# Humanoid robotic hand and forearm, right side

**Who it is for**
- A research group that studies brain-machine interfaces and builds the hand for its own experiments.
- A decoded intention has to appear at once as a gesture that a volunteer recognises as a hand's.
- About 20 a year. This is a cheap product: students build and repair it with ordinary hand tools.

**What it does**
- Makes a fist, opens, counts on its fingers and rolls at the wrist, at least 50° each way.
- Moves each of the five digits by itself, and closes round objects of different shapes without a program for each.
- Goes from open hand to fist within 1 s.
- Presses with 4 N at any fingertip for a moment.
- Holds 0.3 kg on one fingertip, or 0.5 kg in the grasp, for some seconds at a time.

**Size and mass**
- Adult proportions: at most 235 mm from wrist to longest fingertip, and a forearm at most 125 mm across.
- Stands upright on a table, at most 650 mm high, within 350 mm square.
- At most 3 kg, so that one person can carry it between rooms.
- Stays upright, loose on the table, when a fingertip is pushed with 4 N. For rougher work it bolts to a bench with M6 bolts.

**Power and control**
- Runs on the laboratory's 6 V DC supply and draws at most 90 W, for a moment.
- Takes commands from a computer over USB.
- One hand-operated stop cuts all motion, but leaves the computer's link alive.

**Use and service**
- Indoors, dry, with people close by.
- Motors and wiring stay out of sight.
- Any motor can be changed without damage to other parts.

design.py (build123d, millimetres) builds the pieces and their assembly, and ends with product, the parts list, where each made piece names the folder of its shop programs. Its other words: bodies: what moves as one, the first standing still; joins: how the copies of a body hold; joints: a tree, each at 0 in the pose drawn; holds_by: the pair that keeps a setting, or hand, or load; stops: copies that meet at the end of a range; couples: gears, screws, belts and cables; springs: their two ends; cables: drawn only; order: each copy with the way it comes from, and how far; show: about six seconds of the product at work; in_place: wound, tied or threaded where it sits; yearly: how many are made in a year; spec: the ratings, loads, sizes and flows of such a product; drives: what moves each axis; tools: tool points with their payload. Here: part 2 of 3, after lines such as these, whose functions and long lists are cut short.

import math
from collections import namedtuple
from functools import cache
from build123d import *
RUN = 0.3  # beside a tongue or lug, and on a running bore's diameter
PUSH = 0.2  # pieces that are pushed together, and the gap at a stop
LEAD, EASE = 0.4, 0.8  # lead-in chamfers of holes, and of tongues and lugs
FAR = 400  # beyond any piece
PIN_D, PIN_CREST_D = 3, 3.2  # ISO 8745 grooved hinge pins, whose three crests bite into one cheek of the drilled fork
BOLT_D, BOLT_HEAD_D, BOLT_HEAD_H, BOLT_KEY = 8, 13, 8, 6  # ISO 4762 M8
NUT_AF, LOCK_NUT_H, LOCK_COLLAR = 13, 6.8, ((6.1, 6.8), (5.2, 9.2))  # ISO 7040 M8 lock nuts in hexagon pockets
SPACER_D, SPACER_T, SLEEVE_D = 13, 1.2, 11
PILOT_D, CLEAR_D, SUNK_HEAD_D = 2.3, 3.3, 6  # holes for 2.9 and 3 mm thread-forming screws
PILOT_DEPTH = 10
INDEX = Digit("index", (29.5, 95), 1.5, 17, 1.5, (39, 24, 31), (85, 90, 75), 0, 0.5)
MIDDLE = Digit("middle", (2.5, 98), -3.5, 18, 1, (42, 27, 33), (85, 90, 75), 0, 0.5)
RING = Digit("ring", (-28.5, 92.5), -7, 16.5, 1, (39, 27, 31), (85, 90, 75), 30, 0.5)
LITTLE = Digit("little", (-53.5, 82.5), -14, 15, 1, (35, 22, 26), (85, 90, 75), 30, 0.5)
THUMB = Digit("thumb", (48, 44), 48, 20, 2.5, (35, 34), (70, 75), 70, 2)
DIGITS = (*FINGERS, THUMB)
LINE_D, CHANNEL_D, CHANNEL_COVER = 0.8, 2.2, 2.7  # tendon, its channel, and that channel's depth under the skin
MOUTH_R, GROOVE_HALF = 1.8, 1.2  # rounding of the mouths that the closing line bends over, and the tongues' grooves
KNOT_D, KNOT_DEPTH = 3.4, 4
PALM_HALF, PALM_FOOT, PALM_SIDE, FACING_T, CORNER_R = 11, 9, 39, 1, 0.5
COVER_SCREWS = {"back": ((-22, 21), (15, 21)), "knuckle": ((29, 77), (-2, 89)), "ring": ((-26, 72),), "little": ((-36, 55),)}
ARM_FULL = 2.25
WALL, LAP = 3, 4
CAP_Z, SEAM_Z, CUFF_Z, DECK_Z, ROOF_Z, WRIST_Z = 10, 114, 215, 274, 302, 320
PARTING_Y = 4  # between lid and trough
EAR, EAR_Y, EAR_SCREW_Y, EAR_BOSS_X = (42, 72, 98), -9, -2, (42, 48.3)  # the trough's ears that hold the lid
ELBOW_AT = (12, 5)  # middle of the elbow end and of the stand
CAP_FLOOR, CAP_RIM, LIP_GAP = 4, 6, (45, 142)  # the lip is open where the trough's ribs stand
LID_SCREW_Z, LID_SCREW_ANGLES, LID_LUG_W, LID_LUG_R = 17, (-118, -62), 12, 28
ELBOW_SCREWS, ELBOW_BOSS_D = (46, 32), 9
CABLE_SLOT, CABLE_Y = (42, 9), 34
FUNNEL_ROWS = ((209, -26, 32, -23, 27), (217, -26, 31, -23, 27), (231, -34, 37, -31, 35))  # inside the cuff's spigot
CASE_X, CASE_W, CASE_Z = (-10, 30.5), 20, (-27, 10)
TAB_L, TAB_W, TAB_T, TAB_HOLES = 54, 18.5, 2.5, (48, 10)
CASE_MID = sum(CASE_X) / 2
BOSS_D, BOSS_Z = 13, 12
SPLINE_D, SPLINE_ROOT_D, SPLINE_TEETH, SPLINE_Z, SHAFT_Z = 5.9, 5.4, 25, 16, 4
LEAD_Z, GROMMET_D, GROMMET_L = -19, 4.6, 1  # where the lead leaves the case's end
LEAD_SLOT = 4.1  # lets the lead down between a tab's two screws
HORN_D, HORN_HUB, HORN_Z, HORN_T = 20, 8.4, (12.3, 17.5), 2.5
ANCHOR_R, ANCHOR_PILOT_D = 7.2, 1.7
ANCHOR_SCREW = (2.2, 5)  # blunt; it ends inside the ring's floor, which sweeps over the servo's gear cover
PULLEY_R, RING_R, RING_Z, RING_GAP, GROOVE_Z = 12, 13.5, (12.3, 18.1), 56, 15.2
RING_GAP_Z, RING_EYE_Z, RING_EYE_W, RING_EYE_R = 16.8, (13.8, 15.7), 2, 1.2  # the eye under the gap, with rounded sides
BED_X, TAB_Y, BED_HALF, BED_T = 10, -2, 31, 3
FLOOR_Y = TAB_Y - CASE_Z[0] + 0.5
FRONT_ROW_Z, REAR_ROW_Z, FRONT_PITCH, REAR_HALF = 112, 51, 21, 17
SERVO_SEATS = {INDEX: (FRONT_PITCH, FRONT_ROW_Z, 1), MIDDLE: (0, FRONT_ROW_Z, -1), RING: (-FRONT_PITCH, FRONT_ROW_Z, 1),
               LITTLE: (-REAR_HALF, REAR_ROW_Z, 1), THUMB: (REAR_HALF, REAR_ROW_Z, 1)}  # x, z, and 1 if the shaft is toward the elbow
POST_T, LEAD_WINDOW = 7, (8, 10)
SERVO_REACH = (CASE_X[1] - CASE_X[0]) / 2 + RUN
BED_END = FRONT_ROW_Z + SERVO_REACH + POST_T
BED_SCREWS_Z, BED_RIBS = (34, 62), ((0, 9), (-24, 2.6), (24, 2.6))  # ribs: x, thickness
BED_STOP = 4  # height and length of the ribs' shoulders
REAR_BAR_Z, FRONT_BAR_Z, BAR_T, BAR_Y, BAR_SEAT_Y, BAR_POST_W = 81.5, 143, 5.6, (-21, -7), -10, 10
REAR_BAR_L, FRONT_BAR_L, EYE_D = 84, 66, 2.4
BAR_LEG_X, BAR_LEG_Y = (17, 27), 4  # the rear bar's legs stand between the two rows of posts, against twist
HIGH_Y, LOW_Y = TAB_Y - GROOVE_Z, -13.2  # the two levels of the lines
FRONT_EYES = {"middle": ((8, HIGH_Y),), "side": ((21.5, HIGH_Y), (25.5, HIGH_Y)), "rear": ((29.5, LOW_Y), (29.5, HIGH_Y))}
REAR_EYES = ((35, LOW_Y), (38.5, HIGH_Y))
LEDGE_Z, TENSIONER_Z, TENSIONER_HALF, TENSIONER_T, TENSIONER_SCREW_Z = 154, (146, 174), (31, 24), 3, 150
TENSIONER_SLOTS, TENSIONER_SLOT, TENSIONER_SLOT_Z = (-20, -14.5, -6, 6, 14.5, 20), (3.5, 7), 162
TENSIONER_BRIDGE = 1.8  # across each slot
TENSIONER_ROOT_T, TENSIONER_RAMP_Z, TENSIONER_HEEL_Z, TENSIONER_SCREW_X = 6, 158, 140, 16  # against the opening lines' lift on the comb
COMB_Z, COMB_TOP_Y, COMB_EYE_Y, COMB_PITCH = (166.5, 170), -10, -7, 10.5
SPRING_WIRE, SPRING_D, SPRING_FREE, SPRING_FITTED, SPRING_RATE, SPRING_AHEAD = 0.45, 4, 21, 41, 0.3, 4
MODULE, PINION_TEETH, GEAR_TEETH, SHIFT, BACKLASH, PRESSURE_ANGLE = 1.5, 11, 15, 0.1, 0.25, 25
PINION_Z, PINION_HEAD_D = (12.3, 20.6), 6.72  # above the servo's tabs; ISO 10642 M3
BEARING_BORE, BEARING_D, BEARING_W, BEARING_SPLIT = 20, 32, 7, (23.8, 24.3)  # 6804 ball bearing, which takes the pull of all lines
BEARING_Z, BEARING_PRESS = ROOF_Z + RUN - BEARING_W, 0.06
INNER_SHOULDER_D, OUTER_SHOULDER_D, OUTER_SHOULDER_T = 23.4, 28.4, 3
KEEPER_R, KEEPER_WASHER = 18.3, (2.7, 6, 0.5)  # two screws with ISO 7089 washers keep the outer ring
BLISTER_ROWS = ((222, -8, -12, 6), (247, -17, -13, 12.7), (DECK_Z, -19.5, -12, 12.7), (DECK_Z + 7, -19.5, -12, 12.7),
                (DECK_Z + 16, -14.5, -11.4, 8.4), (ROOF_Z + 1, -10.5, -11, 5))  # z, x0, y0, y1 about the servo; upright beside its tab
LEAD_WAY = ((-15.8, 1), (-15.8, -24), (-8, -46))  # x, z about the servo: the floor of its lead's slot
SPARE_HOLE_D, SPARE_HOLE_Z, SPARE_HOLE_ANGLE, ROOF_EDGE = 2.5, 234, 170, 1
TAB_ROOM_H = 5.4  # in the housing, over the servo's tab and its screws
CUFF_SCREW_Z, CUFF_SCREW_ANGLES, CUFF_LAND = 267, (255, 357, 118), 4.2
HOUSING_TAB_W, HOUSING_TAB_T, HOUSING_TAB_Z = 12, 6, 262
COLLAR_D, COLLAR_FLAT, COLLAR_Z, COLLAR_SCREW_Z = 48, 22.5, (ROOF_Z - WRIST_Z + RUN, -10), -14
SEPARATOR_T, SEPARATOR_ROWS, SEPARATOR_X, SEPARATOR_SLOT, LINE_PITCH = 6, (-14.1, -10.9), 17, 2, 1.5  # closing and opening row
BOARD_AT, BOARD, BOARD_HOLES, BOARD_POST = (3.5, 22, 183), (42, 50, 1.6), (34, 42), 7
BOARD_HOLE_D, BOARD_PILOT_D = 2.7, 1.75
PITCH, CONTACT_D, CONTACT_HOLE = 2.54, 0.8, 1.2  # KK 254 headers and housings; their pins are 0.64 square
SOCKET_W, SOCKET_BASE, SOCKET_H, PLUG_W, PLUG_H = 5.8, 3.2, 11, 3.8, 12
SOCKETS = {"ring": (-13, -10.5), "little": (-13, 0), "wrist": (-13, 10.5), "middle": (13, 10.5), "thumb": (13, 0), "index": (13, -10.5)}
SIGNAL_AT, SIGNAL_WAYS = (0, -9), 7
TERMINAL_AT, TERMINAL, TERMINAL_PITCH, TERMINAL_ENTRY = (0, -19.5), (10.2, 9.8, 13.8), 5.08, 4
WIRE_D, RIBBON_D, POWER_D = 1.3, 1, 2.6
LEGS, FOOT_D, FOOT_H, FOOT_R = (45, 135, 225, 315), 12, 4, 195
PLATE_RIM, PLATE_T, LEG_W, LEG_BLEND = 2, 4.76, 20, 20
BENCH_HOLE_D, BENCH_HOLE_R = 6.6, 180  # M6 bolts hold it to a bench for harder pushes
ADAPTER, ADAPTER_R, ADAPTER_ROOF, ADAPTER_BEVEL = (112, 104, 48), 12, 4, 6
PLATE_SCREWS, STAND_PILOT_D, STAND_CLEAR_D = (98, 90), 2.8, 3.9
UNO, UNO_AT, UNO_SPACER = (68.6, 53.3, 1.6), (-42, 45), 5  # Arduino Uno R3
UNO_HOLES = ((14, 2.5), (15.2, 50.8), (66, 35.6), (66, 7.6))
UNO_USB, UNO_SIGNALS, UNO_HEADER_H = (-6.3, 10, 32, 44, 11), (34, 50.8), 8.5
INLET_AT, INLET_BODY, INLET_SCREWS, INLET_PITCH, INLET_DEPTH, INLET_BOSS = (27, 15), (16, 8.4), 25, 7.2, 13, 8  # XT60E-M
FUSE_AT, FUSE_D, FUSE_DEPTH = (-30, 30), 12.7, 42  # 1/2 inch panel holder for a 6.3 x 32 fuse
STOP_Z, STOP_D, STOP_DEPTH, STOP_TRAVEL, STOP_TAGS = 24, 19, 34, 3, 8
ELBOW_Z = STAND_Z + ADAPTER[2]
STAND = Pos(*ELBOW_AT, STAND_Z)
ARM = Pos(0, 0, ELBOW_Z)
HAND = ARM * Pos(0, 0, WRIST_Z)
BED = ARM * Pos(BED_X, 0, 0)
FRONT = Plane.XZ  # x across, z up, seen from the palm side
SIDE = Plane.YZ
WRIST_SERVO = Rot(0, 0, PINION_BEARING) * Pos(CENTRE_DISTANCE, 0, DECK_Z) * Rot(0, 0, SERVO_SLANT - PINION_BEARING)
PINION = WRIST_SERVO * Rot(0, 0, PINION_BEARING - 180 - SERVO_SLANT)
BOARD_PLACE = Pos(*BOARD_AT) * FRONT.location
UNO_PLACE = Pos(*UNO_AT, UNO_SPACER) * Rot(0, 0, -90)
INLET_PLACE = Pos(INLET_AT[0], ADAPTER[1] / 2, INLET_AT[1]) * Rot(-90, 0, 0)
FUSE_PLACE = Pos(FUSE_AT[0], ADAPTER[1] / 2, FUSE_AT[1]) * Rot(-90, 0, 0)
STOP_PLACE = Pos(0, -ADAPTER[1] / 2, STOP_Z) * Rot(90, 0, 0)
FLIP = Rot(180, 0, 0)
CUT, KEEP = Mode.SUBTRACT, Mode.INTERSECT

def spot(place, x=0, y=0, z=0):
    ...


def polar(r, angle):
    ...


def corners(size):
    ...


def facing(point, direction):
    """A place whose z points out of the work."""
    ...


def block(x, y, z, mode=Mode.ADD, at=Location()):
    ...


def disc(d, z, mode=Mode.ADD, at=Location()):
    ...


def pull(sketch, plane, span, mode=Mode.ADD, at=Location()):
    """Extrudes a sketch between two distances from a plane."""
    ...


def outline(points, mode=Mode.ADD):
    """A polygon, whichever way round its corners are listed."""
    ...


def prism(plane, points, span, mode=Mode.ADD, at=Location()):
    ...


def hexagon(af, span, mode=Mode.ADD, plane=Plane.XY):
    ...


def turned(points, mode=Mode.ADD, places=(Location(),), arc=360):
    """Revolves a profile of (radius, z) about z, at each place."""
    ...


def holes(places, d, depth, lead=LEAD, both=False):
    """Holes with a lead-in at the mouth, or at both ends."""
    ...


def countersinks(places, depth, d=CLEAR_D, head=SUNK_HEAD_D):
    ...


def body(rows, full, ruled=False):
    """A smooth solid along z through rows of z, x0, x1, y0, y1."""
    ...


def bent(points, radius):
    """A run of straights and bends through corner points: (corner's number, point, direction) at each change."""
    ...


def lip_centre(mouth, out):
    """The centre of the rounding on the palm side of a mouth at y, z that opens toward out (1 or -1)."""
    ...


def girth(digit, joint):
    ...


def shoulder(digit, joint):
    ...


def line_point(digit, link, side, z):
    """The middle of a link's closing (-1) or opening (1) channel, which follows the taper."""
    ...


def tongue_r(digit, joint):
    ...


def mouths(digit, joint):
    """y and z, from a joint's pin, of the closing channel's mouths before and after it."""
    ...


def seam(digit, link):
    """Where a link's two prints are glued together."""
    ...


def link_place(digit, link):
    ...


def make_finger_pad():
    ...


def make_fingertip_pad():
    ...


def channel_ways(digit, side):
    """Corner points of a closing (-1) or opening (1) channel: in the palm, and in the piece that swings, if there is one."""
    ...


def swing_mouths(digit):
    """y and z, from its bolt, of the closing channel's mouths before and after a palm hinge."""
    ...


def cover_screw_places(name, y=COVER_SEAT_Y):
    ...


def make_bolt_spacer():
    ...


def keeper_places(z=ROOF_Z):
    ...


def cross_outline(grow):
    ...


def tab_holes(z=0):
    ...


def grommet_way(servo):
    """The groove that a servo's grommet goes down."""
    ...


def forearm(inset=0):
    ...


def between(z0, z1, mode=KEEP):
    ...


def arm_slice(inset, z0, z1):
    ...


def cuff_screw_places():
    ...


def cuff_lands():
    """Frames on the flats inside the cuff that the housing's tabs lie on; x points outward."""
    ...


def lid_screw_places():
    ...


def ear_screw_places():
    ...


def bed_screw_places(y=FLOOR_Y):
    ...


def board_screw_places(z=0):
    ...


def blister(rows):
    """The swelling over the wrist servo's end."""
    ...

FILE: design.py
def make_cuff():
    half, case = CASE_W / 2 + RUN, (CASE_X[0] - RUN, CASE_X[1] + RUN)
    with BuildPart() as room:
        add(body(FUNNEL_ROWS, ARM_FULL, ruled=True))
        between(FUNNEL_ROWS[-1][0], DECK_Z + 1, Mode.ADD)
        add(forearm(WALL), mode=KEEP)
        for seat in ((-FAR, case[0]), (case[1], FAR)):
            block(seat, (-half, half), (-PILOT_DEPTH, 2), CUT, WRIST_SERVO)
        for land in cuff_lands():
            block((0, CUFF_LAND), (-HOUSING_TAB_W / 3, HOUSING_TAB_W / 3), (HOUSING_TAB_Z, DECK_Z + 2), CUT, land)
    with BuildPart() as part:
        add(arm_slice(0, CUFF_Z, DECK_Z))
        add(blister(BLISTER_ROWS[:3]))
        add(arm_slice(WALL + PUSH, CUFF_Z - LAP, CUFF_Z))
        add(room.part, mode=CUT)
        block(case, (-half, half), (CASE_Z[0] - 1, 1), CUT, WRIST_SERVO)
        prism(FRONT, [*LEAD_WAY, (0, LEAD_WAY[-1][1]), (0, LEAD_WAY[0][1])], (-LEAD_SLOT / 2, LEAD_SLOT / 2), CUT, WRIST_SERVO)
        grommet_way(WRIST_SERVO)
        disc(SPARE_HOLE_D, (0, FAR), CUT, facing((0, 0, SPARE_HOLE_Z), polar(1, SPARE_HOLE_ANGLE)))
        holes([WRIST_SERVO * hole for hole in tab_holes()], PILOT_D, PILOT_DEPTH - 1.6, RUN)
        countersinks(cuff_screw_places(), CUFF_LAND + 1, 2.8, 5)
    return part.part


def make_wrist_housing():
    """Its roof holds the bearing's outer ring between a shoulder and two screwed washers."""
    ceiling, half = BEARING_Z - OUTER_SHOULDER_T, CASE_W / 2 + RUN
    w, foot = HOUSING_TAB_W / 2, HOUSING_TAB_Z
    with BuildPart() as room:
        add(arm_slice(WALL, DECK_Z - 1, ceiling))
        for land in cuff_lands():
            block((-HOUSING_TAB_T, CUFF_LAND), (-w, w), (foot, ROOF_Z), CUT, land)
    with BuildPart() as part:
        add(arm_slice(0, DECK_Z, ROOF_Z))
        add(blister(BLISTER_ROWS[2:]))
        between(ROOF_Z, FAR, CUT)
        chamfer(part.faces().sort_by(Axis.Z)[-1].edges(), ROOF_EDGE)
        add(room.part, mode=CUT)
        for land in cuff_lands():
            prism(SIDE, [(w, DECK_Z), (w, foot + 2), (w - 2, foot), (2 - w, foot), (-w, foot + 2), (-w, DECK_Z)], (-HOUSING_TAB_T, -0.05), at=land)
        block((CASE_X[0] - RUN, CASE_X[1]), (-half, half), (0, CASE_Z[1] + 0.6), CUT, WRIST_SERVO)
        block((CASE_MID - TAB_L / 2 - RUN, 0), (-TAB_W / 2 - RUN, TAB_W / 2 + RUN), (0, TAB_ROOM_H), CUT, WRIST_SERVO)
        disc(MODULE * (PINION_TEETH + 3), (0, BEARING_Z - DECK_Z + PUSH), CUT, WRIST_SERVO)
        disc(OUTER_SHOULDER_D, (ceiling, ROOF_Z), CUT)
        holes([Pos(0, 0, ROOF_Z)], BEARING_D - BEARING_PRESS, ROOF_Z - BEARING_Z, RUN)
        holes(keeper_places(), BOARD_PILOT_D, ROOF_Z - ceiling, PUSH)
        holes(cuff_screw_places(), 2, PILOT_DEPTH + 1)
    return part.part


def trough_side(reach, z0, z1, mode):
    """All that lies behind the parting, which rises into an ear on each side; reach moves it toward the lid."""
    line = [(PARTING_Y, z0), (PARTING_Y, EAR[0]), (EAR_Y, EAR[1]), (PARTING_Y, EAR[2]), (PARTING_Y, z1)]
    prism(SIDE, [*((y - reach, z) for y, z in line if z0 <= z <= z1), (FAR, z1), (FAR, z0)], (-FAR, FAR), mode)


def trough(z0, z1, lap, ribs):
    """A length of the trough. The inner half of its wall goes on as a lip, under the lid and by lap into the next length."""
    with BuildPart() as lip:
        add(forearm((WALL + PUSH) / 2))
        trough_side(LAP - 1, z0, z1 + lap, KEEP)
        if lap:
            block((-FAR, FAR), (-FAR, PARTING_Y), (z1, FAR), CUT)
    with BuildPart() as room:
        add(forearm(WALL))
        add(ribs, mode=CUT)
    with BuildPart() as part:
        add(forearm())
        trough_side(0, z0, z1, KEEP)
        add(lip.part)
        add(room.part, mode=CUT)
    return part.part


def make_rear_trough():
    with BuildPart() as ribs:
        for x, t in BED_RIBS:
            block((BED_X + x - t / 2, BED_X + x + t / 2), (FLOOR_Y + BED_T, FAR), (0, SEAM_Z))
        for side in (-1, 1):  # a flat behind each ear
            flat = [(0, EAR[1] + 5), (0, EAR[1] - 5), (8, EAR[1] - 13), (8, EAR[1] + 5)]
            prism(FRONT, [(ELBOW_AT[0] + side * (EAR_BOSS_X[1] + 0.05 + x), z) for x, z in flat], (-EAR_SCREW_Y - 5, -EAR_SCREW_Y + 4))
    with BuildPart() as part:
        add(trough(CAP_Z, SEAM_Z, LAP, ribs.part))
        holes([Pos(BED_X, 0, 0) * place for place in bed_screw_places(FLOOR_Y + BED_T)], STAND_PILOT_D, PILOT_DEPTH + 1)
        countersinks(ear_screw_places(), PILOT_DEPTH)
    return part.part


def make_front_trough():
    """Its ribs carry the front of the servo bed, and end in shoulders that take the lines' pull."""
    y, half, run = BOARD_AT[1], BOARD_POST / 2, 30
    seat, crest, end = FLOOR_Y + BED_T, FLOOR_Y + BED_T - BED_STOP, BED_END + BED_STOP
    rib = [(seat, SEAM_Z), (seat, BED_END), (crest + LEAD, BED_END), (crest, BED_END + LEAD), (crest, end), (crest + run, end + run), (crest + run, SEAM_Z)]
    with BuildPart() as posts:
        for x, t in BED_RIBS:
            prism(SIDE, rib, (BED_X + x - t / 2, BED_X + x + t / 2))
        for place in board_screw_places():
            x, _, z = spot(place)
            prism(SIDE, [(y, z - half), (y, z + half), (y + run, z + half + run), (y + run, z - half)], (x - half, x + half))
        between(CUFF_Z - LAP - RUN, FAR, CUT)
    with BuildPart() as part:
        add(trough(SEAM_Z, CUFF_Z, 0, posts.part))
        add(arm_slice((WALL - PUSH) / 2, SEAM_Z - 1, SEAM_Z + LAP + PUSH), mode=CUT)
        holes(board_screw_places(), BOARD_PILOT_D, 5.6)
    return part.part


def lid(z0, z1, lap):
    with BuildPart() as rebate:
        add(forearm((WALL - PUSH) / 2))
        trough_side(LAP - 1 + RUN, z0 - 1, z1 + lap + 1, KEEP)
    with BuildPart() as part:
        add(arm_slice(0, z0, z1))
        if lap:
            add(arm_slice((WALL + PUSH) / 2, z1, z1 + lap))
        trough_side(0, 0, FAR, CUT)
        add(rebate.part, mode=CUT)
        add(forearm(WALL), mode=CUT)
    return part.part


def make_rear_lid():
    y, z, run = EAR_SCREW_Y + 5, EAR[1], 40
    with BuildPart() as part:
        for side in (-1, 1):  # a gusset behind each ear
            prism(SIDE, [(y, z - 5), (y, z + 5), (y - run, z + 5), (y - run, z - 5 - run)], [ELBOW_AT[0] + side * x for x in EAR_BOSS_X])
        add(forearm(WALL - 1), mode=KEEP)
        add(lid(CAP_Z + PUSH, SEAM_Z, LAP))
        holes(ear_screw_places(), PILOT_D, PILOT_DEPTH + WALL)
        countersinks(lid_screw_places(), WALL + 1)
    return part.part


def make_front_lid():
    with BuildPart() as part:
        add(lid(SEAM_Z, CUFF_Z - PUSH, 0))
        add(arm_slice((WALL - PUSH) / 2 - 0.05, SEAM_Z - 1, SEAM_Z + LAP + PUSH), mode=CUT)
    return part.part


def cable_slot(z, at=Location()):
    with BuildSketch() as slot:
        SlotOverall(*CABLE_SLOT)
    pull(slot.sketch, Plane.XY, z, CUT, at * Pos(BED_X, CABLE_Y))


def elbow_screw_places(z=0):
    return [Pos(ELBOW_AT[0] + x, ELBOW_AT[1] + y, z) * FLIP for x, y in corners(ELBOW_SCREWS)]


def make_elbow_cap():
    with BuildPart() as room:
        add(arm_slice(CAP_RIM, CAP_FLOOR, CAP_Z + LAP))
        between(CAP_Z + LAP, SEAM_Z, Mode.ADD)
        for angle in LID_SCREW_ANGLES:
            block((LID_LUG_R, 2 * LID_LUG_R), (-LID_LUG_W / 2, LID_LUG_W / 2), (0, SEAM_Z), CUT, Pos(*ELBOW_AT) * Rot(0, 0, angle))
        for place in elbow_screw_places():
            disc(ELBOW_BOSS_D, (-CAP_Z, 0), CUT, place)
    with BuildPart() as part:
        add(arm_slice(0, 0, CAP_Z))
        add(arm_slice(WALL + PUSH, CAP_Z, LID_SCREW_Z + 6))
        add(room.part, mode=CUT)
        prism(Plane.XY, [(0, 0), *(polar(FAR, angle) for angle in LIP_GAP)], (CAP_Z, SEAM_Z), CUT, Pos(*ELBOW_AT))
        cable_slot((0, CAP_Z + LAP))
        holes(elbow_screw_places(), STAND_PILOT_D, CAP_Z)
        holes(lid_screw_places(), PILOT_D, PILOT_DEPTH + WALL)
    return part.part


# ================================================================ Servo bed
# x is measured from the bed's middle, y and z as on the forearm.

def servo_place(digit):
    x, z, toward = SERVO_SEATS[digit]
    return Plane(origin=(x, TAB_Y, z - toward * CASE_MID), x_dir=(0, 0, toward), z_dir=(0, -1, 0)).location


def shaft_place(digit):
    return Pos(spot(servo_place(digit))) * FRONT.location


def pulley_place(digit):
    return shaft_place(digit) * Rot(0, 0, eye_angle(digit))


def anchor_places(z):
    return [Pos(0, side * ANCHOR_R, z) for side in (-1, 1)]


def comb_eye(digit, z):
    return Vector((ACROSS.index(digit) - 2) * COMB_PITCH, COMB_EYE_Y, z)


def bar_screw_places(y):
    return [facing((0, y, z), (0, -1, 0)) for z in (REAR_BAR_Z, FRONT_BAR_Z)]


def tensioner_screw_places(y):
    return [facing((side * TENSIONER_SCREW_X, y, TENSIONER_SCREW_Z), (0, -1, 0)) for side in (-1, 1)]


def make_servo_bed():
    """Each servo's lead goes down a slot in its post; the middle one's plug is first passed through the window under the ledge."""
    reach, end, depth = SERVO_REACH, BED_END, TAB_Y - FLOOR_Y
    slot = [(LEAD_SLOT / 2, depth), (LEAD_SLOT / 2, -RUN), (LEAD_SLOT / 2 + RUN, 0)]
    web, half, eaves = REAR_HALF - FRONT_PITCH / 2, LEAD_WINDOW[0] / 2, depth + LEAD_WINDOW[1]
    window = [(half, depth), (half, eaves), (LEAD, eaves + half - LEAD)]
    with BuildPart() as part:
        block((-BED_HALF, BED_HALF), (FLOOR_Y, FLOOR_Y + BED_T), (REAR_ROW_Z - reach - POST_T, end))
        for digit in DIGITS:
            for side in (-1, 1):
                post = [(reach, depth), (reach, -LEAD), (reach + LEAD, 0), (reach + POST_T, 0), (reach + POST_T, depth)]
                prism(FRONT, [(CASE_MID + side * x, z) for x, z in post], (-FRONT_PITCH / 2, FRONT_PITCH / 2), at=servo_place(digit))
        block((-BED_HALF, BED_HALF), (-FAR, FAR), (0, FAR), KEEP)
        prism(SIDE, [(TAB_Y, end), (TAB_Y, LEDGE_Z), (TAB_Y + BED_T, LEDGE_Z), (TAB_Y + BED_T + LEDGE_Z - end, end)], (-BED_HALF, BED_HALF))
        prism(SIDE, window + [(-y, z) for y, z in window[::-1]], (CASE_X[0] - 2 * POST_T, 0), CUT, servo_place(MIDDLE))
        for digit in DIGITS:
            prism(SIDE, slot + [(-y, z) for y, z in slot[::-1]], (CASE_MID - reach - POST_T, 0), CUT, servo_place(digit))
            grommet_way(servo_place(digit))
        block((-web, web), (TAB_Y, FLOOR_Y), (REAR_ROW_Z + reach, FRONT_ROW_Z - reach))  # ties the two rows of posts together
        for z in (REAR_BAR_Z, FRONT_BAR_Z):
            w, foot = BAR_POST_W / 2, FLOOR_Y if z < end else TAB_Y
            post = [(w, foot), (w, BAR_SEAT_Y + LEAD), (w - LEAD, BAR_SEAT_Y), (LEAD - w, BAR_SEAT_Y), (-w, BAR_SEAT_Y + LEAD), (-w, foot)]
            prism(Plane.XY, post, (z - BAR_T / 2 - PUSH, z + BAR_T / 2 + PUSH))
        holes([servo_place(digit) * hole for digit in DIGITS for hole in tab_holes()], PILOT_D, PILOT_DEPTH - 1, RUN)
        holes([*bar_screw_places(BAR_SEAT_Y), *tensioner_screw_places(TAB_Y)], PILOT_D, PILOT_DEPTH, RUN)
        holes(bed_screw_places(), STAND_CLEAR_D, BED_T, PUSH)
    return part.part


def guide_bar(length, eyes, legs=False):
    """A bar across the bed, notched over its post, with an eye for each line."""
    half, (top, foot), w = length / 2, BAR_Y, (BAR_POST_W + PUSH) / 2
    leg = [(BAR_LEG_X[0], foot), *((x, BAR_LEG_Y) for x in BAR_LEG_X), (BAR_LEG_X[1], foot)] if legs else []
    edge = [(w, BAR_SEAT_Y), (w, foot), *leg, (half, foot), (half, top + 2), (half - 2, top)]
    with BuildPart() as part:
        prism(Plane.XY, edge + [(-x, y) for x, y in edge[::-1]], (-BAR_T / 2, BAR_T / 2))
        if legs:
            chamfer(part.edges().group_by(Axis.Y)[-1], EASE)
        holes([Pos(side * x, y, BAR_T / 2) for x, y in eyes for side in (-1, 1)], EYE_D, BAR_T, RUN, both=True)
        holes([facing((0, top, 0), (0, -1, 0))], CLEAR_D - RUN, foot - top, PUSH)
    return part.part


def make_front_guide_bar():
    return guide_bar(FRONT_BAR_L, [eye for eyes in FRONT_EYES.values() for eye in eyes])


def make_rear_guide_bar():
    return guide_bar(REAR_BAR_L, REAR_EYES, legs=True)


def make_tensioner_plate():
    """Its comb leads the five opening lines under the closing ones, and spaces their springs. Two heels straddle the guide bar's post."""
    (z0, z1), (wide, narrow), top, root = TENSIONER_Z, TENSIONER_HALF, TAB_Y - TENSIONER_T, TAB_Y - TENSIONER_ROOT_T
    with BuildPart() as part:
        prism(SIDE, [(TAB_Y, z0), (TAB_Y, z1), (top, z1), (BAR_SEAT_Y, z0)], (-wide, wide))
        prism(FRONT, [(wide - 2, z0), (narrow - 2, z1), (2 - narrow, z1), (2 - wide, z0)], (-top, FAR), CUT)
        prism(SIDE, [(top, z0), (root, z0), (root, LEDGE_Z), (top, TENSIONER_RAMP_Z)], (-wide, wide))
        prism(FRONT, [(wide, z0), (narrow, z1), (-narrow, z1), (-wide, z0)], (-FAR, FAR), KEEP)
        for side in (-1, 1):
            block((side * (BAR_POST_W / 2 + PUSH), side * wide), (top, TAB_Y), (TENSIONER_HEEL_Z, z0))
        with BuildSketch(FRONT):
            with Locations(*[(x, TENSIONER_SLOT_Z) for x in TENSIONER_SLOTS], (narrow - 7, z1), (7 - narrow, z1)):
                RectangleRounded(*TENSIONER_SLOT, 0.8)
        extrude(amount=FAR, mode=CUT)
        block((-narrow, narrow), (TAB_Y - TENSIONER_BRIDGE, TAB_Y), (TENSIONER_SLOT_Z - TENSIONER_BRIDGE / 2, TENSIONER_SLOT_Z + TENSIONER_BRIDGE / 2))
        block((-narrow - LEAD, narrow + LEAD), (COMB_TOP_Y, top), COMB_Z)
        holes([Pos(comb_eye(digit, COMB_Z[1])) for digit in DIGITS], EYE_D, COMB_Z[1] - COMB_Z[0], both=True)
        holes(tensioner_screw_places(root), CLEAR_D, TENSIONER_ROOT_T, RUN)
    return part.part


def make_pulley_ring():
    """A grooved ring with a floor under the horn. Both lines come through the horn and enter the groove by one eye, on +x, under the gap in the rim."""
    (low, high), seat, bore, root = RING_Z, HORN_Z[1] - HORN_T, (HORN_D + PUSH) / 2, PULLEY_R - LINE_D / 2 - 0.1
    flare, hub = RING_R - root + 0.1, (HORN_HUB + RUN) / 2
    profile = [(hub, low), (RING_R, low), (RING_R, GROOVE_Z - flare), (root, GROOVE_Z - 0.1), (root, GROOVE_Z + 0.1), (RING_R, GROOVE_Z + flare),
               (RING_R, high), (bore + LEAD, high), (bore, high - LEAD), (bore, seat), (hub + RUN, seat), (hub, seat - RUN)]
    spread = math.degrees(math.asin((RING_EYE_W / 2 + RING_EYE_R) / (root - RING_EYE_R)))
    x, y = polar(root - RING_EYE_R, spread)
    side = [(ANCHOR_R - RING_EYE_W / 2, RING_EYE_W / 2), (x, RING_EYE_W / 2), (x, y), polar(2 * RING_R, spread)]
    with BuildSketch() as eye:
        outline(side + [(u, -v) for u, v in side[::-1]])
        with Locations((x, y), (x, -y)):
            Circle(RING_EYE_R, mode=CUT)
    with BuildPart() as part:
        turned(profile)
        prism(Plane.XY, [(0, 0), polar(2 * RING_R, -RING_GAP / 2), polar(2 * RING_R, RING_GAP / 2)], (RING_GAP_Z, high), CUT)
        pull(eye.sketch, Plane.XY, RING_EYE_Z, CUT)
        holes(anchor_places(seat), ANCHOR_PILOT_D, seat - low, PUSH)
    return part.part


# ================================================================ Board and stand

def contacts(count, pitch=PITCH):
    return [(k - (count - 1) / 2) * pitch for k in range(count)]


def socket_place(name):
    x, y = SOCKETS[name]
    return Pos(x, y, BOARD[2]) * Rot(0, 0, math.copysign(90, x))


SIGNAL_PLACE = Pos(*SIGNAL_AT, BOARD[2])
TERMINAL_PLACE = Pos(*TERMINAL_AT, BOARD[2])
UNO_PLUG_PLACE = UNO_PLACE * Pos(*UNO_SIGNALS, UNO[2] + UNO_HEADER_H)


def make_distribution_board():
    with BuildPart() as part:
        with BuildSketch():
            RectangleRounded(*BOARD[:2], 2)
            with Locations(*corners(BOARD_HOLES)):
                Circle(BOARD_HOLE_D / 2, mode=CUT)
            rows = [*((socket_place(name), 3) for name in SOCKETS), (SIGNAL_PLACE, SIGNAL_WAYS)]
            with Locations(*[tuple(spot(place, x))[:2] for place, count in rows for x in contacts(count)]):
                Circle(CONTACT_HOLE / 2, mode=CUT)
            with Locations(*[tuple(spot(TERMINAL_PLACE, x))[:2] for x in contacts(2, TERMINAL_PITCH)]):
                Circle(0.65, mode=CUT)
        extrude(amount=BOARD[2])
    return part.part


def uno_screw_places(z=0):
    return [UNO_PLACE * Pos(x, y, z) for x, y in UNO_HOLES]


def bench_holes():
    return [polar(BENCH_HOLE_R, angle) for angle in LEGS]


def make_stand_plate():
    """A middle under the adapter, and four legs."""
    with BuildPart() as part:
        with BuildSketch() as plan:
            Rectangle(ADAPTER[0] + 2 * PLATE_RIM, ADAPTER[1] + 2 * PLATE_RIM)
            for angle in LEGS[:2]:
                SlotCenterToCenter(2 * FOOT_R, LEG_W, rotation=angle)
            fillet([corner for corner in plan.vertices() if math.hypot(corner.X, corner.Y) < FOOT_R / 2], LEG_BLEND)
            with Locations(*bench_holes()):
                Circle(BENCH_HOLE_D / 2, mode=CUT)
            with Locations(*corners(PLATE_SCREWS)):
                Circle(STAND_CLEAR_D / 2, mode=CUT)
            with Locations(*[tuple(spot(place))[:2] for place in uno_screw_places()]):
                Circle(1.5, mode=CUT)  # M3
        extrude(amount=-PLATE_T)
    return part.part


def inlet_screw_places(z=0):
    return [INLET_PLACE * Pos(x, 0, z) for x in contacts(2, INLET_SCREWS)]


def make_stand_adapter():
    """Carries the elbow cap, and houses controller, inlet, fuse and stop switch."""
    wide, deep, high = ADAPTER
    with BuildPart() as room:
        with BuildSketch():
            RectangleRounded(wide - 2 * WALL, deep - 2 * WALL, ADAPTER_R - WALL)
        extrude(amount=high - ADAPTER_ROOF)
        chamfer(room.edges().group_by(Axis.Z)[-1], ADAPTER_BEVEL - 2)
        for x, y in corners(PLATE_SCREWS):
            disc(ELBOW_BOSS_D + 1, (0, high), CUT, Pos(x, y))
        wall, (x, z), run = deep / 2 - WALL, INLET_AT, INLET_BOSS - WALL
        prism(SIDE, [(wall, z - 7), (wall - run, z - 7), (wall - run, z + 4), (wall, z + 4 + run)], (x - INLET_SCREWS / 2 - 4, x + INLET_SCREWS / 2 + 4), CUT)
    with BuildPart() as part:
        with BuildSketch():
            RectangleRounded(wide, deep, ADAPTER_R)
        extrude(amount=high)
        chamfer(part.edges().group_by(Axis.Z)[-1], ADAPTER_BEVEL)
        add(room.part, mode=CUT)
        holes([Pos(x, y) * FLIP for x, y in corners(PLATE_SCREWS)], STAND_PILOT_D, PILOT_DEPTH)
        holes([Pos(x, y, high) for x, y in corners(ELBOW_SCREWS)], STAND_CLEAR_D, ADAPTER_ROOF)
        cable_slot((high - ADAPTER_ROOF, high), Pos(*ELBOW_AT).inverse())
        holes([STOP_PLACE], STOP_D + RUN, WALL)
        holes([FUSE_PLACE], FUSE_D + RUN, WALL)
        block(*[(-s / 2 - PUSH, s / 2 + PUSH) for s in INLET_BODY], (-INLET_BOSS, 0), CUT, INLET_PLACE)
        holes(inlet_screw_places(), PILOT_D, INLET_BOSS, RUN)
        block((UNO_USB[0] - WALL, 0), (UNO_USB[2] - 1, UNO_USB[3] + 1), (-UNO_SPACER, UNO[2] + UNO_USB[4] + 1), CUT, UNO_PLACE)
    return part.part


# ================================================================ Bought parts

def make_servo_case():
    with BuildPart() as part:
        with BuildSketch(Plane.XY.offset(CASE_Z[0])):
            with Locations((CASE_MID, 0)):
                RectangleRounded(CASE_X[1] - CASE_X[0], CASE_W, 1.5)
        extrude(amount=CASE_Z[1] - CASE_Z[0])
        chamfer(part.edges().group_by(Axis.Z)[-1], 0.8)
        with BuildSketch():
            with Locations((CASE_MID, 0)):
                RectangleRounded(TAB_L, TAB_W, 1.5)
            with Locations(*tab_holes()):
                Circle(CLEAR_D / 2, mode=CUT)  # the bore of the eyelet in each 4.3 hole
        extrude(amount=TAB_T)
        disc(BOSS_D, (CASE_Z[1], BOSS_Z))
        disc(9, (CASE_Z[1], BOSS_Z - 0.8), at=Pos(9, 0))
        disc(GROMMET_D, (0, GROMMET_L), at=facing((CASE_X[0], 0, LEAD_Z), (-1, 0, 0)))
        disc(SPLINE_D + 0.06, (SHAFT_Z, BOSS_Z), CUT)
    return part.part


def spline(z, mode):
    prism(Plane.XY, [polar((SPLINE_ROOT_D if k % 2 else SPLINE_D) / 2, 180 * k / SPLINE_TEETH) for k in range(2 * SPLINE_TEETH)], z, mode)


def make_servo_output():
    with BuildPart() as part:
        disc(SPLINE_D + 0.02, (SHAFT_Z, HORN_Z[0] - 0.1))
        spline((BOSS_Z, SPLINE_Z), Mode.ADD)
        disc(3, (SPLINE_Z - 7, SPLINE_Z), CUT)  # M3
    return part.part


def make_round_horn():
    with BuildPart() as part:
        disc(HORN_D, (HORN_Z[1] - HORN_T, HORN_Z[1]))
        with PolarLocations(ANCHOR_R, 8):
            Hole(ANCHOR_PILOT_D / 2)
        disc(HORN_HUB, HORN_Z)
        spline((HORN_Z[0], SPLINE_Z), CUT)
        disc(CLEAR_D, HORN_Z, CUT)
    return part.part


def make_cross_horn():
    with BuildPart() as part:
        pull(cross_outline(0), Plane.XY, (HORN_Z[1] - HORN_T, HORN_Z[1]))
        disc(HORN_HUB, HORN_Z)
        spline((HORN_Z[0], SPLINE_Z), CUT)
        disc(CLEAR_D, HORN_Z, CUT)
    return part.part


def cross_recess(d, top):
    for turn in (0, 90):
        prism(FRONT, [(-d / 2, top), (d / 2, top), (d / 6, top - 0.45 * d), (-d / 6, top - 0.45 * d)], (-d / 9, d / 9), CUT, Rot(0, 0, turn))


@cache
def make_tapping_screw(d, length, blunt=False):
    head, high = 0.95 * d, 0.83 * d
    end, taper = (0.35 * d, 0.15 * d) if blunt else (0.1 * d, 0.8 * d)
    with BuildPart() as part:
        turned([(0, -length), (end, -length), (d / 2, taper - length), (d / 2, 0), (head, 0), (head, 0.58 * high), (0.65 * head, high), (0, high)])
        cross_recess(d, high)
    return part.part


@cache
def make_sunk_screw(d, length):
    with BuildPart() as part:
        turned([(0, -length), (0.1, -length), (d / 2, 1.2 * d - length), (d / 2, -d / 2), (d, 0), (0, 0)])
        cross_recess(d, 0)
    return part.part


@cache
def make_button_screw(length):
    """ISO 7380 M3."""
    with BuildPart() as part:
        turned([(0, -length), (1.15, -length), (1.5, 0.35 - length), (1.5, 0), (2.85, 0), (2.85, 0.25), (2.6, 0.65), (1.3, 1.65), (0, 1.65)])
        hexagon(2, (0.65, 1.65), CUT)
    return part.part


def make_sunk_socket_screw(length):
    """ISO 10642 M3."""
    head = PINION_HEAD_D / 2
    with BuildPart() as part:
        turned([(0, -length), (1.15, -length), (1.5, 0.35 - length), (1.5, 1.5 - head), (head, 0), (0, 0)])
        hexagon(2, (-1.1, 0), CUT)
    return part.part


def make_bearing_inner_ring():
    with BuildPart() as part:
        disc(BEARING_SPLIT[0], (0, BEARING_W))
        disc(BEARING_BORE, (0, BEARING_W), CUT)
    return part.part


def make_bearing_outer_ring():
    with BuildPart() as part:
        disc(BEARING_D, (0, BEARING_W))
        chamfer(part.edges().filter_by(GeomType.CIRCLE), RUN)
        disc(BEARING_SPLIT[1], (0, BEARING_W), CUT)
    return part.part


def make_bearing_washer():
    bore, d, thick = KEEPER_WASHER
    with BuildPart() as part:
        disc(d, (0, thick))
        disc(bore, (0, thick), CUT)
    return part.part


def make_tension_spring():
    """As fitted, from inside one loop to inside the other."""
    bore = SPRING_D - 2 * SPRING_WIRE
    coils = (bore - 2 * SPRING_WIRE, SPRING_FITTED - bore + 2 * SPRING_WIRE)
    with BuildPart() as part:
        with BuildSketch(FRONT):
            with Locations((0, bore / 2), (0, SPRING_FITTED - bore / 2)):
                Circle(SPRING_D / 2)
                Circle(bore / 2, mode=CUT)
        extrude(amount=SPRING_WIRE / 2, both=True)
        disc(SPRING_D, coils)
        disc(bore, coils, CUT)
    return part.part


def make_bolt(length):
    r, head = BOLT_D / 2, BOLT_HEAD_D / 2
    with BuildPart() as part:
        turned([(0, -length), (r - 0.6, -length), (r, 0.6 - length), (r, 0), (head, 0), (head, BOLT_HEAD_H - 0.8), (head - 0.7, BOLT_HEAD_H), (0, BOLT_HEAD_H)])
        hexagon(BOLT_KEY, (3.6, BOLT_HEAD_H), CUT)
    return part.part


def make_lock_nut():
    flat, corner = NUT_AF / 2 - 0.05, NUT_AF / 2 + 1.1
    with BuildPart() as part:
        turned([(BOLT_D / 2, 0), (flat, 0), (corner, 0.8), (corner, LOCK_NUT_H - 0.8), (flat, LOCK_NUT_H), *LOCK_COLLAR, (BOLT_D / 2, LOCK_COLLAR[1][1])])
        hexagon(NUT_AF, (0, FAR), KEEP)
    return part.part


@cache
def make_pin(d, length):
    with BuildPart() as part:
        disc(d, (0, length))
        chamfer(part.edges().filter_by(GeomType.CIRCLE), d / 10)
    return part.part


@cache
def make_grooved_pin(length):
    r, end = PIN_D / 2, length - PIN_D / 10
    with BuildPart() as part:
        add(make_pin(PIN_D, length))
        for turn in (30, 150, 270):
            prism(FRONT, [(0, length / 2), (r - 0.05, length / 2), (PIN_CREST_D / 2, end), (0, end)], (-0.25, 0.25), at=Rot(0, 0, turn))
    return part.part


@cache
def make_socket(count):
    half = count * PITCH / 2
    with BuildPart() as part:
        block((-half, half), (-SOCKET_W / 2, SOCKET_W / 2), (0, SOCKET_BASE))
        block((PITCH / 2 - half, half - PITCH / 2), (-SOCKET_W / 2, -PLUG_W / 2), (0, SOCKET_H))  # the key
        for x in contacts(count):
            disc(CONTACT_D, (-3.2, SOCKET_H - 0.5), at=Pos(x, 0))
    return part.part


@cache
def make_plug(count):
    half, top = count * PITCH / 2 + 0.2, SOCKET_BASE + PLUG_H
    with BuildPart() as part:
        block((-half, half), (-PLUG_W / 2, PLUG_W / 2), (SOCKET_BASE, top))
        for side in (-1, 1):
            block((side * half, side * (half - 1.2)), (-SOCKET_W / 2, 0), (SOCKET_BASE, SOCKET_H))  # ribs beside the key
        for x in contacts(count):
            disc(CONTACT_D, (0, top), CUT, Pos(x, 0))
            disc(WIRE_D + RUN, (top - 3, top), CUT, Pos(x, 0))
    return part.part


def make_controller_plug():
    half = SIGNAL_WAYS * PITCH / 2
    with BuildPart() as part:
        block((-half, half), (-PITCH / 2, PITCH / 2), (0, PLUG_H))
        for x in contacts(SIGNAL_WAYS):
            disc(CONTACT_D, (-6, 0), at=Pos(x, 0))
            disc(WIRE_D + RUN, (PLUG_H - 3, PLUG_H), CUT, Pos(x, 0))
    return part.part


def make_screw_terminal():
    wide, deep, high = TERMINAL
    with BuildPart() as part:
        prism(SIDE, [(-deep / 2, 0), (deep / 2, 0), (deep / 2, 8), (3, high), (-3, high), (-deep / 2, 8)], (-wide / 2, wide / 2))
        for x in contacts(2, TERMINAL_PITCH):
            disc(1, (-3.4, 0), at=Pos(x, 0))
            holes([facing((x, -deep / 2, TERMINAL_ENTRY), (0, -1, 0))], POWER_D + 0.6, 6)
            holes([Pos(x, 0, high)], 3.6, 2, PUSH)
    return part.part


def make_controller():
    long, wide, top = UNO
    with BuildPart() as part:
        block((0, long), (0, wide), (0, top))
        block(UNO_USB[:2], UNO_USB[2:4], (top, top + UNO_USB[4]))  # USB-B socket
        block((UNO_USB[0], 2), (UNO_USB[2] + 1.8, UNO_USB[3] - 1.8), (top + 1.6, top + 9.4), CUT)
        block((-1.8, 10.5), (3.3, 12.3), (top, top + 11))  # barrel socket
        block((29, 62), (11.5, 21.5), (top, top + 7))  # ATmega328P
        for x0, x1, y in ((18.4, 43, 50.8), (44.5, 64.8, 50.8), (26.7, 47, 2.5), (49.5, 64.8, 2.5)):
            block((x0, x1), (y - PITCH / 2, y + PITCH / 2), (top, top + UNO_HEADER_H))
        for x in contacts(SIGNAL_WAYS):  # GND and D13 to D8
            disc(CONTACT_D, (top + 2, top + UNO_HEADER_H), CUT, Pos(UNO_SIGNALS[0] + x, UNO_SIGNALS[1]))
        for x, y in UNO_HOLES:
            disc(3.2, (0, top), CUT, Pos(x, y))
    return part.part


def make_controller_spacer():
    with BuildPart() as part:
        disc(5, (0, UNO_SPACER))
        disc(3.2, (0, UNO_SPACER), CUT)
    return part.part

def make_power_inlet():
    with BuildPart() as part:
        with BuildSketch():
            RectangleRounded(INLET_SCREWS + 8, 15, 4)
            with Locations(*[(x, 0) for x in contacts(2, INLET_SCREWS)]):
                Circle(CLEAR_D / 2, mode=CUT)
        extrude(amount=2)
        block(*[(-s / 2, s / 2) for s in INLET_BODY], (4 - INLET_DEPTH, 0))
        prism(Plane.XY, [(7, -3.3), (7, 3.3), (-5, 3.3), (-7, 1.3), (-7, -1.3), (-5, -3.3)], (-6, 2), CUT)
        for x in contacts(2, INLET_PITCH):
            disc(3.6, (-INLET_DEPTH, 1), at=Pos(x, 0))
    return part.part


def make_fuse_holder():
    with BuildPart() as part:
        turned([(0, 5 - FUSE_DEPTH), (5, 5 - FUSE_DEPTH), (5, -12), (FUSE_D / 2, -11), (FUSE_D / 2, 0), (8.5, 0), (8.5, 2), (6.5, 2), (6.5, 9), (0, 9)])
        block((-2, 2), (-0.4, 0.4), (-FUSE_DEPTH, -12))
        block((-5.6, -4.6), (-2, 2), (12 - FUSE_DEPTH, -20))
    return part.part


def make_panel_nut(d):
    with BuildPart() as part:
        hexagon(d + 3, (0, 2.5))
        disc(d, (0, 2.5), CUT)
    return part.part


def make_stop_switch():
    with BuildPart() as part:
        turned([(0, 6 - STOP_DEPTH), (8.5, 6 - STOP_DEPTH), (8.5, -14), (STOP_D / 2, -13), (STOP_D / 2, 0), (11, 0), (11, 2), (6, 2), (6, -8), (0, -8)])
        for x in contacts(2, STOP_TAGS):
            block((x - 0.4, x + 0.4), (-2.4, 2.4), (-STOP_DEPTH, -14))
    return part.part


def make_stop_button():
    under = 2 + STOP_TRAVEL
    with BuildPart() as part:
        turned([(0, STOP_TRAVEL - 8), (5.95, STOP_TRAVEL - 8), (5.95, under), (12, under), (12, under + 6), (0, under + 6)])
        fillet(part.edges().group_by(Axis.Z)[-1], 4)
    return part.part


def make_foot():
    with BuildPart() as part:
        turned([(0, 0), (FOOT_D / 2, 0), (FOOT_D / 2 - 1, -FOOT_H), (0, -FOOT_H)])
    return part.part


# ================================================================ Tendons and wiring

LINKS = {3: ("first", "second", "end"), 2: ("first", "end")}
HINGES = {3: ("knuckle", "second joint", "end joint"), 2: ("knuckle", "end joint")}
ACROSS = (LITTLE, RING, MIDDLE, INDEX, THUMB)  # the lines' order through the wrist


def link_body(digit, link):
    if link < 0:
        return f"{digit.name} base" if digit.swing else "hand"
    return f"{digit.name} {LINKS[len(digit.links)][link]} link"


def taken_up(before, after, bend):
    """How much shorter a line gets that spans a hinge from one rounded mouth to the next."""
    a, b = Vector(0, *lip_centre(before, 1)), Vector(0, *lip_centre(after, -1))
    return (b - a).length - (spot(Rot(bend, 0, 0), *b) - a).length - (MOUTH_R + LINE_D / 2) * math.radians(bend)


@cache
def stroke(digit):
    """Degrees of the pulley that close a digit, of the servo's 180."""
    spans = [*((*mouths(digit, k), bend) for k, bend in enumerate(digit.bends)), (*swing_mouths(digit), digit.swing)]
    return round(math.degrees(sum(taken_up(*span) for span in spans) / PULLEY_R))


def cable(d, finish, points, bend=3.5):
    run = bent([point for _, point in points], bend * d)
    return {"d": d, "finish": finish, "through": [[points[k][0], point, direction] for k, point, direction in run]}


def bar_eyes(digit, flank):
    """Where the line from a pulley's left (-1) or right (1) flank passes the guide bars: x, y and z."""
    x, z, _ = SERVO_SEATS[digit]
    if x == 0:
        return [(flank * FRONT_EYES["middle"][0][0], HIGH_Y, FRONT_BAR_Z)]
    side, outer = math.copysign(1, x), flank * x > 0
    eyes = [(FRONT_EYES["side"], FRONT_BAR_Z)] if z == FRONT_ROW_Z else [(REAR_EYES, REAR_BAR_Z), (FRONT_EYES["rear"], FRONT_BAR_Z)]
    return [(side * pair[outer][0], pair[outer][1], bar) for pair, bar in eyes]


def leaves_at(digit, side):
    """The angle about the shaft at which the closing (-1) or opening (1) line leaves the groove; the wrapped arc lies between the two."""
    dx, _, dz = Vector(bar_eyes(digit, side)[0]) - spot(servo_place(digit))
    return math.degrees(math.atan2(dz, dx) - side * math.acos(PULLEY_R / math.hypot(dx, dz))) + (360 if side > 0 else 0)


def eye_angle(digit):
    """Where the ring's eye points with the digit open. The stroke is centred in the wrapped arc, so neither line runs off the groove."""
    return round((leaves_at(digit, -1) + leaves_at(digit, 1) - stroke(digit)) / 2)


def separator_point(digit, side, z=0):
    return spot(ARM * WRIST_SERVO, SEPARATOR_X + (ACROSS.index(digit) - 2) * LINE_PITCH, SEPARATOR_ROWS[side > 0], TAB_T + z)


def spring_place(digit):
    """On the opening line, ahead of the comb; it travels with the line into the cuff."""
    start = spot(BED, *comb_eye(digit, COMB_Z[1]))
    along = (separator_point(digit, 1) - start).normalized()
    return Plane(origin=start + along * SPRING_AHEAD, x_dir=Vector(0, 1, 0).cross(along), z_dir=along).location


def tendon(digit, side):
    """A digit's closing (-1) or opening (1) line, from its anchor screw to the knot under the tip cap."""
    top, under, lane = HORN_Z[1] + LINE_D / 2, RING_EYE_Z[0] + LINE_D / 2, side * LINE_D / 2
    tail = [(1.5, side * ANCHOR_R, top), (ANCHOR_R - 1, 3 * lane, top), (ANCHOR_R, lane, top), (ANCHOR_R, lane, top - 1), (ANCHOR_R, lane, under + 1), (ANCHOR_R, lane, under),
            (ANCHOR_R + 1, lane, under), (PULLEY_R - 1, lane, under + LEAD), (*polar(PULLEY_R + 0.2, side * 8), GROOVE_Z)]
    points = [(f"{digit.name} pulley", spot(BED * pulley_place(digit), *point)) for point in tail]
    start, wrap = eye_angle(digit), leaves_at(digit, side) - eye_angle(digit)
    steps = math.ceil(abs(wrap) / 25)
    points += [("forearm", spot(BED * shaft_place(digit), *polar(PULLEY_R + 0.3, start + wrap * k / steps), GROOVE_Z)) for k in range(1, steps + 1)]
    points += [("forearm", spot(BED, x, y, z + face * BAR_T / 2)) for x, y, z in bar_eyes(digit, side) for face in (-1, 1)]
    if side > 0:
        points += [("forearm", spot(BED, *comb_eye(digit, z))) for z in COMB_Z]
    points += [("forearm", separator_point(digit, side, z)) for z in (0, SEPARATOR_T)]
    x = (ACROSS.index(digit) - 2) * LINE_PITCH
    points.append(("hand", spot(HAND, x, 3 * side, COLLAR_Z[1])))
    ways = channel_ways(digit, side)
    points.append(("hand", spot(HAND, (x + ways[0][0].X) / 2, side * (SLEEVE_D / 2 + LINE_D), 0)))
    for carrier, corner_points in zip(("hand", link_body(digit, -1)), ways):
        points += [(carrier, spot(HAND, *point)) for point in corner_points]
    lie = Pos(0, min(side, 0) * (CHANNEL_D - LINE_D) / 2)  # the hubs hold the closing line against its channels' palm side
    for link, length in enumerate(digit.links):
        last = link == len(digit.links) - 1
        start, end = tongue_r(digit, link), seam(digit, link) + KNOT_DEPTH / 2 if last else length - tongue_r(digit, link + 1)
        points += [(link_body(digit, link), spot(HAND * link_place(digit, link) * lie, *line_point(digit, link, side, z))) for z in (start, end)]
    return cable(LINE_D, "#77776f plastic", points, 5)


def servo_lead(name):
    """Ground, 6 V and signal wire from a servo's case to its plug; the three lie edgewise along the trough."""
    plug = ARM * BOARD_PLACE * socket_place(name)
    side, wires = math.copysign(1, SOCKETS[name][0]), []
    for k, colour in zip((-1, 0, 1), ("#5a3218", "#c8201a", "#f07818")):
        end = spot(plug, k * PITCH, 0, SOCKET_BASE + PLUG_H - 2)
        layer = (end.Z - spot(plug).Z) / PITCH * WIRE_D
        over = end - Vector(0, 7.5, 0)
        if name == "wrist":
            down = [(x + WIRE_D / 2 + PUSH, min(z, LEAD_Z)) for x, z in LEAD_WAY]
            points = [spot(ARM * WRIST_SERVO, x, layer, z) for x, z in ((CASE_X[0] - GROMMET_L, LEAD_Z), *down)]
            points += [spot(ARM, over.X - 10, over.Y + layer, CUFF_Z - LAP), over + Vector(-10, layer, 0)]
        else:
            digit = next(d for d in DIGITS if d.name == name)
            rear = SERVO_SEATS[digit][1] == REAR_ROW_Z
            points = [spot(BED * servo_place(digit), CASE_X[0] - out, 0, LEAD_Z + layer) for out in (GROMMET_L, 13 if rear or digit == MIDDLE else 10.2)]
            y, outside = points[0].Y, side * (16 if digit == MIDDLE else 13.5 if rear else 11)
            if digit == MIDDLE:
                points += [Vector(BED_X + 24, y - 3, ELBOW_Z + LEDGE_Z + 4), Vector(over.X + outside - 4, 7 - layer, over.Z - 22)]
                outside -= 5
            else:
                lane = BED_X + side * (BED_HALF + (5 if rear else 3))
                points += [Vector(lane, y - 6, points[1].Z), Vector(lane, y - 9, ELBOW_Z + FRONT_BAR_Z), Vector(lane - side * 2, y - 11, ELBOW_Z + LEDGE_Z + 2)]
            points.append(over + Vector(outside, 0, 0))
        wires.append(cable(WIRE_D, f"{colour} plastic", [("forearm", point) for point in (*points, over, end)]))
    return wires


def trough_run(x):
    """From inside the stand through the elbow cap, and along the trough under the bed."""
    return [spot(ARM, x, CABLE_Y, z) for z in (-ADAPTER_ROOF, SEAM_Z - 10)] + [spot(ARM, x, FLOOR_Y + BED_T + 2.5, FRONT_BAR_Z - 2)]


def ribbon_wire(k):
    x, lane = contacts(SIGNAL_WAYS)[k], contacts(SIGNAL_WAYS, PITCH / 2)[k]
    start, end = spot(STAND * UNO_PLUG_PLACE, x, 0, PLUG_H - 2), spot(ARM * BOARD_PLACE * SIGNAL_PLACE, x, 0, SOCKET_BASE + PLUG_H - 2)
    run, over = trough_run(BED_X - 12 + lane), end - Vector(0, 6.5, 0)
    rise = start + Vector(0, 0, 9 + lane / 2)
    points = [start, rise, Vector(run[0].X, CABLE_Y, rise.Z), *run, spot(ARM, over.X, over.Y, LEDGE_Z + 3), over, end]
    return cable(RIBBON_D, "grey plastic", [("forearm", point) for point in points])


def power_wires():
    """Inlet to fuse, fuse to stop switch, stop switch to the board, and the board back to the inlet."""
    def stub(place, x, depth, run):
        return [spot(STAND * place, x, 0, -depth - out) for out in (0, run)]

    def to_board(start, pole, rise=0):
        entry = [spot(ARM * BOARD_PLACE * TERMINAL_PLACE, pole * TERMINAL_PITCH / 2, -out, TERMINAL_ENTRY) for out in (11, 1)]
        run = trough_run(BED_X + 12 + pole * 2)
        return [*start, Vector(run[0].X, CABLE_Y, start[-1].Z + rise), *run, run[-1] + Vector(-4, -8.5, 5.5 + pole), *entry]

    feed = stub(INLET_PLACE, INLET_PITCH / 2, INLET_DEPTH, 46) + stub(FUSE_PLACE, 0, FUSE_DEPTH, 11)[::-1]
    feed.insert(2, Vector(feed[1].X, feed[1].Y, feed[2].Z + 6))
    link = [spot(STAND * FUSE_PLACE, -5.6, 0, 12 - FUSE_DEPTH), *stub(FUSE_PLACE, -9, FUSE_DEPTH, 20)]
    tag = stub(STOP_PLACE, -STOP_TAGS / 2, STOP_DEPTH, 10)
    link += [Vector(tag[1].X - 16, tag[1].Y, tag[1].Z), *tag[::-1]]
    plus = to_board([*stub(STOP_PLACE, STOP_TAGS / 2, STOP_DEPTH, 5), spot(STAND, 16, 0, STOP_Z), spot(STAND, 16, 17, STOP_Z)], -1)
    back = stub(INLET_PLACE, -INLET_PITCH / 2, INLET_DEPTH, 10)
    back.append(back[-1] + Vector(0, 0, 13))
    runs = (("red", feed), ("red", link), ("red", plus), ("black", to_board(back, 1, 12)))
    return [cable(POWER_D, f"{colour} rubber", [("forearm", point) for point in points], 3.2) for colour, points in runs]


# ================================================================ Assembly

def pin_length(digit, joint):
    return int(girth(digit, joint) // 2 * 2)


def pinned(length):
    return [(digit, joint) for digit in DIGITS for joint in range(len(digit.links)) if pin_length(digit, joint) == length]


def pin_side(digit, joint):
    """The side that a pin is driven in from, plain end first."""
    return -1 if (digit, joint) == (MIDDLE, 0) else 1


def pin_place(digit, joint):
    side = pin_side(digit, joint)
    return HAND * link_place(digit, joint) * facing((-side * pin_length(digit, joint) / 2, 0, 0), (side, 0, 0))


def shield_place(digit):
    return HAND * link_place(digit, 0) * Pos(0, shoulder(digit, 0))


def pad_place(digit):
    return HAND * link_place(digit, 0) * Pos(0, -shoulder(digit, 0), digit.links[0] / 2) * FRONT.location


SEAMS = [(digit, link) for digit in DIGITS for link in range(len(digit.links))]
FACING = HAND * Pos(0, -PALM_HALF) * FRONT.location
WRIST_BOLT = HAND * Rot(0, 90, 0)

if __name__ == "__main__":
    case, output, horn, ring, spacer = make_servo_case(), make_servo_output(), make_round_horn(), make_pulley_ring(), make_bolt_spacer()
    foot, controller_spacer, pad, lock_nut = make_foot(), make_controller_spacer(), make_finger_pad(), make_lock_nut()
    cases = [BED * servo_place(digit) for digit in DIGITS] + [ARM * WRIST_SERVO]
    pulleys = [BED * pulley_place(digit) for digit in DIGITS]
    servo_screws = [place * hole for place in cases for hole in tab_holes(TAB_T)][:-2]
    cover_screws = [HAND * place for name in COVER_SCREWS for place in cover_screw_places(name)]
    board, spring, washer, tip_pad = ARM * BOARD_PLACE, make_tension_spring(), make_bearing_washer(), make_fingertip_pad()

    assembly = Compound(children=[
        STAND * make_stand_plate(),  # Stand plate-1
        *[STAND * Pos(*polar(FOOT_R, angle), -PLATE_T) * foot for angle in LEGS],  # Foot
        STAND * make_stand_adapter(),  # Stand adapter-1
        *[STAND * Pos(x, y, -PLATE_T) * FLIP * make_tapping_screw(3.5, 13) for x, y in corners(PLATE_SCREWS)],  # Stand screw
        *[ARM * place * make_tapping_screw(3.5, 13) for place in elbow_screw_places(-ADAPTER_ROOF)],  # Stand screw
        STAND * UNO_PLACE * make_controller(),  # Controller-1
        *[STAND * place * controller_spacer for place in uno_screw_places(-UNO_SPACER)],  # Controller spacer
        *[STAND * place * make_button_screw(10) for place in uno_screw_places(UNO[2])],  # Controller screw
        STAND * UNO_PLUG_PLACE * make_controller_plug(),  # Controller plug-1
        STAND * INLET_PLACE * make_power_inlet(),  # Power inlet-1
        *[STAND * place * make_tapping_screw(2.9, 9.5) for place in inlet_screw_places(2)],  # Inlet screw
        STAND * FUSE_PLACE * make_fuse_holder(),  # Fuse holder-1
        STAND * FUSE_PLACE * Pos(0, 0, -WALL) * FLIP * make_panel_nut(FUSE_D),  # Fuse nut-1
        STAND * STOP_PLACE * make_stop_switch(),  # Stop switch-1
        STAND * STOP_PLACE * make_stop_button(),  # Stop button-1
        STAND * STOP_PLACE * Pos(0, 0, -WALL) * FLIP * make_panel_nut(STOP_D),  # Switch nut-1
        ARM * make_elbow_cap(),  # Elbow cap-1
        ARM * make_rear_trough(),  # Rear trough-1
        ARM * make_front_trough(),  # Front trough-1
        ARM * make_rear_lid(),  # Rear lid-1
        ARM * make_front_lid(),  # Front lid-1
        *[ARM * place * make_sunk_screw(3, 12) for place in lid_screw_places() + ear_screw_places()],  # Lid screw
        board * make_distribution_board(),  # Distribution board-1
        *[ARM * place * make_tapping_screw(2.2, 6.5) for place in board_screw_places(BOARD[2])],  # Board screw
        *[board * socket_place(name) * make_socket(3) for name in SOCKETS],  # Servo socket
        *[board * socket_place(name) * make_plug(3) for name in SOCKETS],  # Servo plug
        board * SIGNAL_PLACE * make_socket(SIGNAL_WAYS),  # Signal socket-1
        board * SIGNAL_PLACE * make_plug(SIGNAL_WAYS),  # Signal plug-1
        board * TERMINAL_PLACE * make_screw_terminal(),  # Screw terminal-1
        BED * make_servo_bed(),  # Servo bed-1
        *[BED * place * make_tapping_screw(3.5, 13) for place in bed_screw_places()],  # Bed screw
        *[place * case for place in cases],  # Servo case
        *[place * output for place in (*pulleys, ARM * PINION)],  # Servo output
        *[place * make_tapping_screw(2.9, 9.5) for place in servo_screws],  # Servo screw
        *[place * horn for place in pulleys],  # Round horn
        *[place * ring for place in pulleys],  # Pulley ring
        *[place * Pos(0, 0, HORN_Z[1]) * make_button_screw(6) for place in pulleys],  # Horn screw
        *[place * anchor * make_tapping_screw(*ANCHOR_SCREW, blunt=True) for place in pulleys for anchor in anchor_places(HORN_Z[1] + LINE_D)],  # Anchor screw
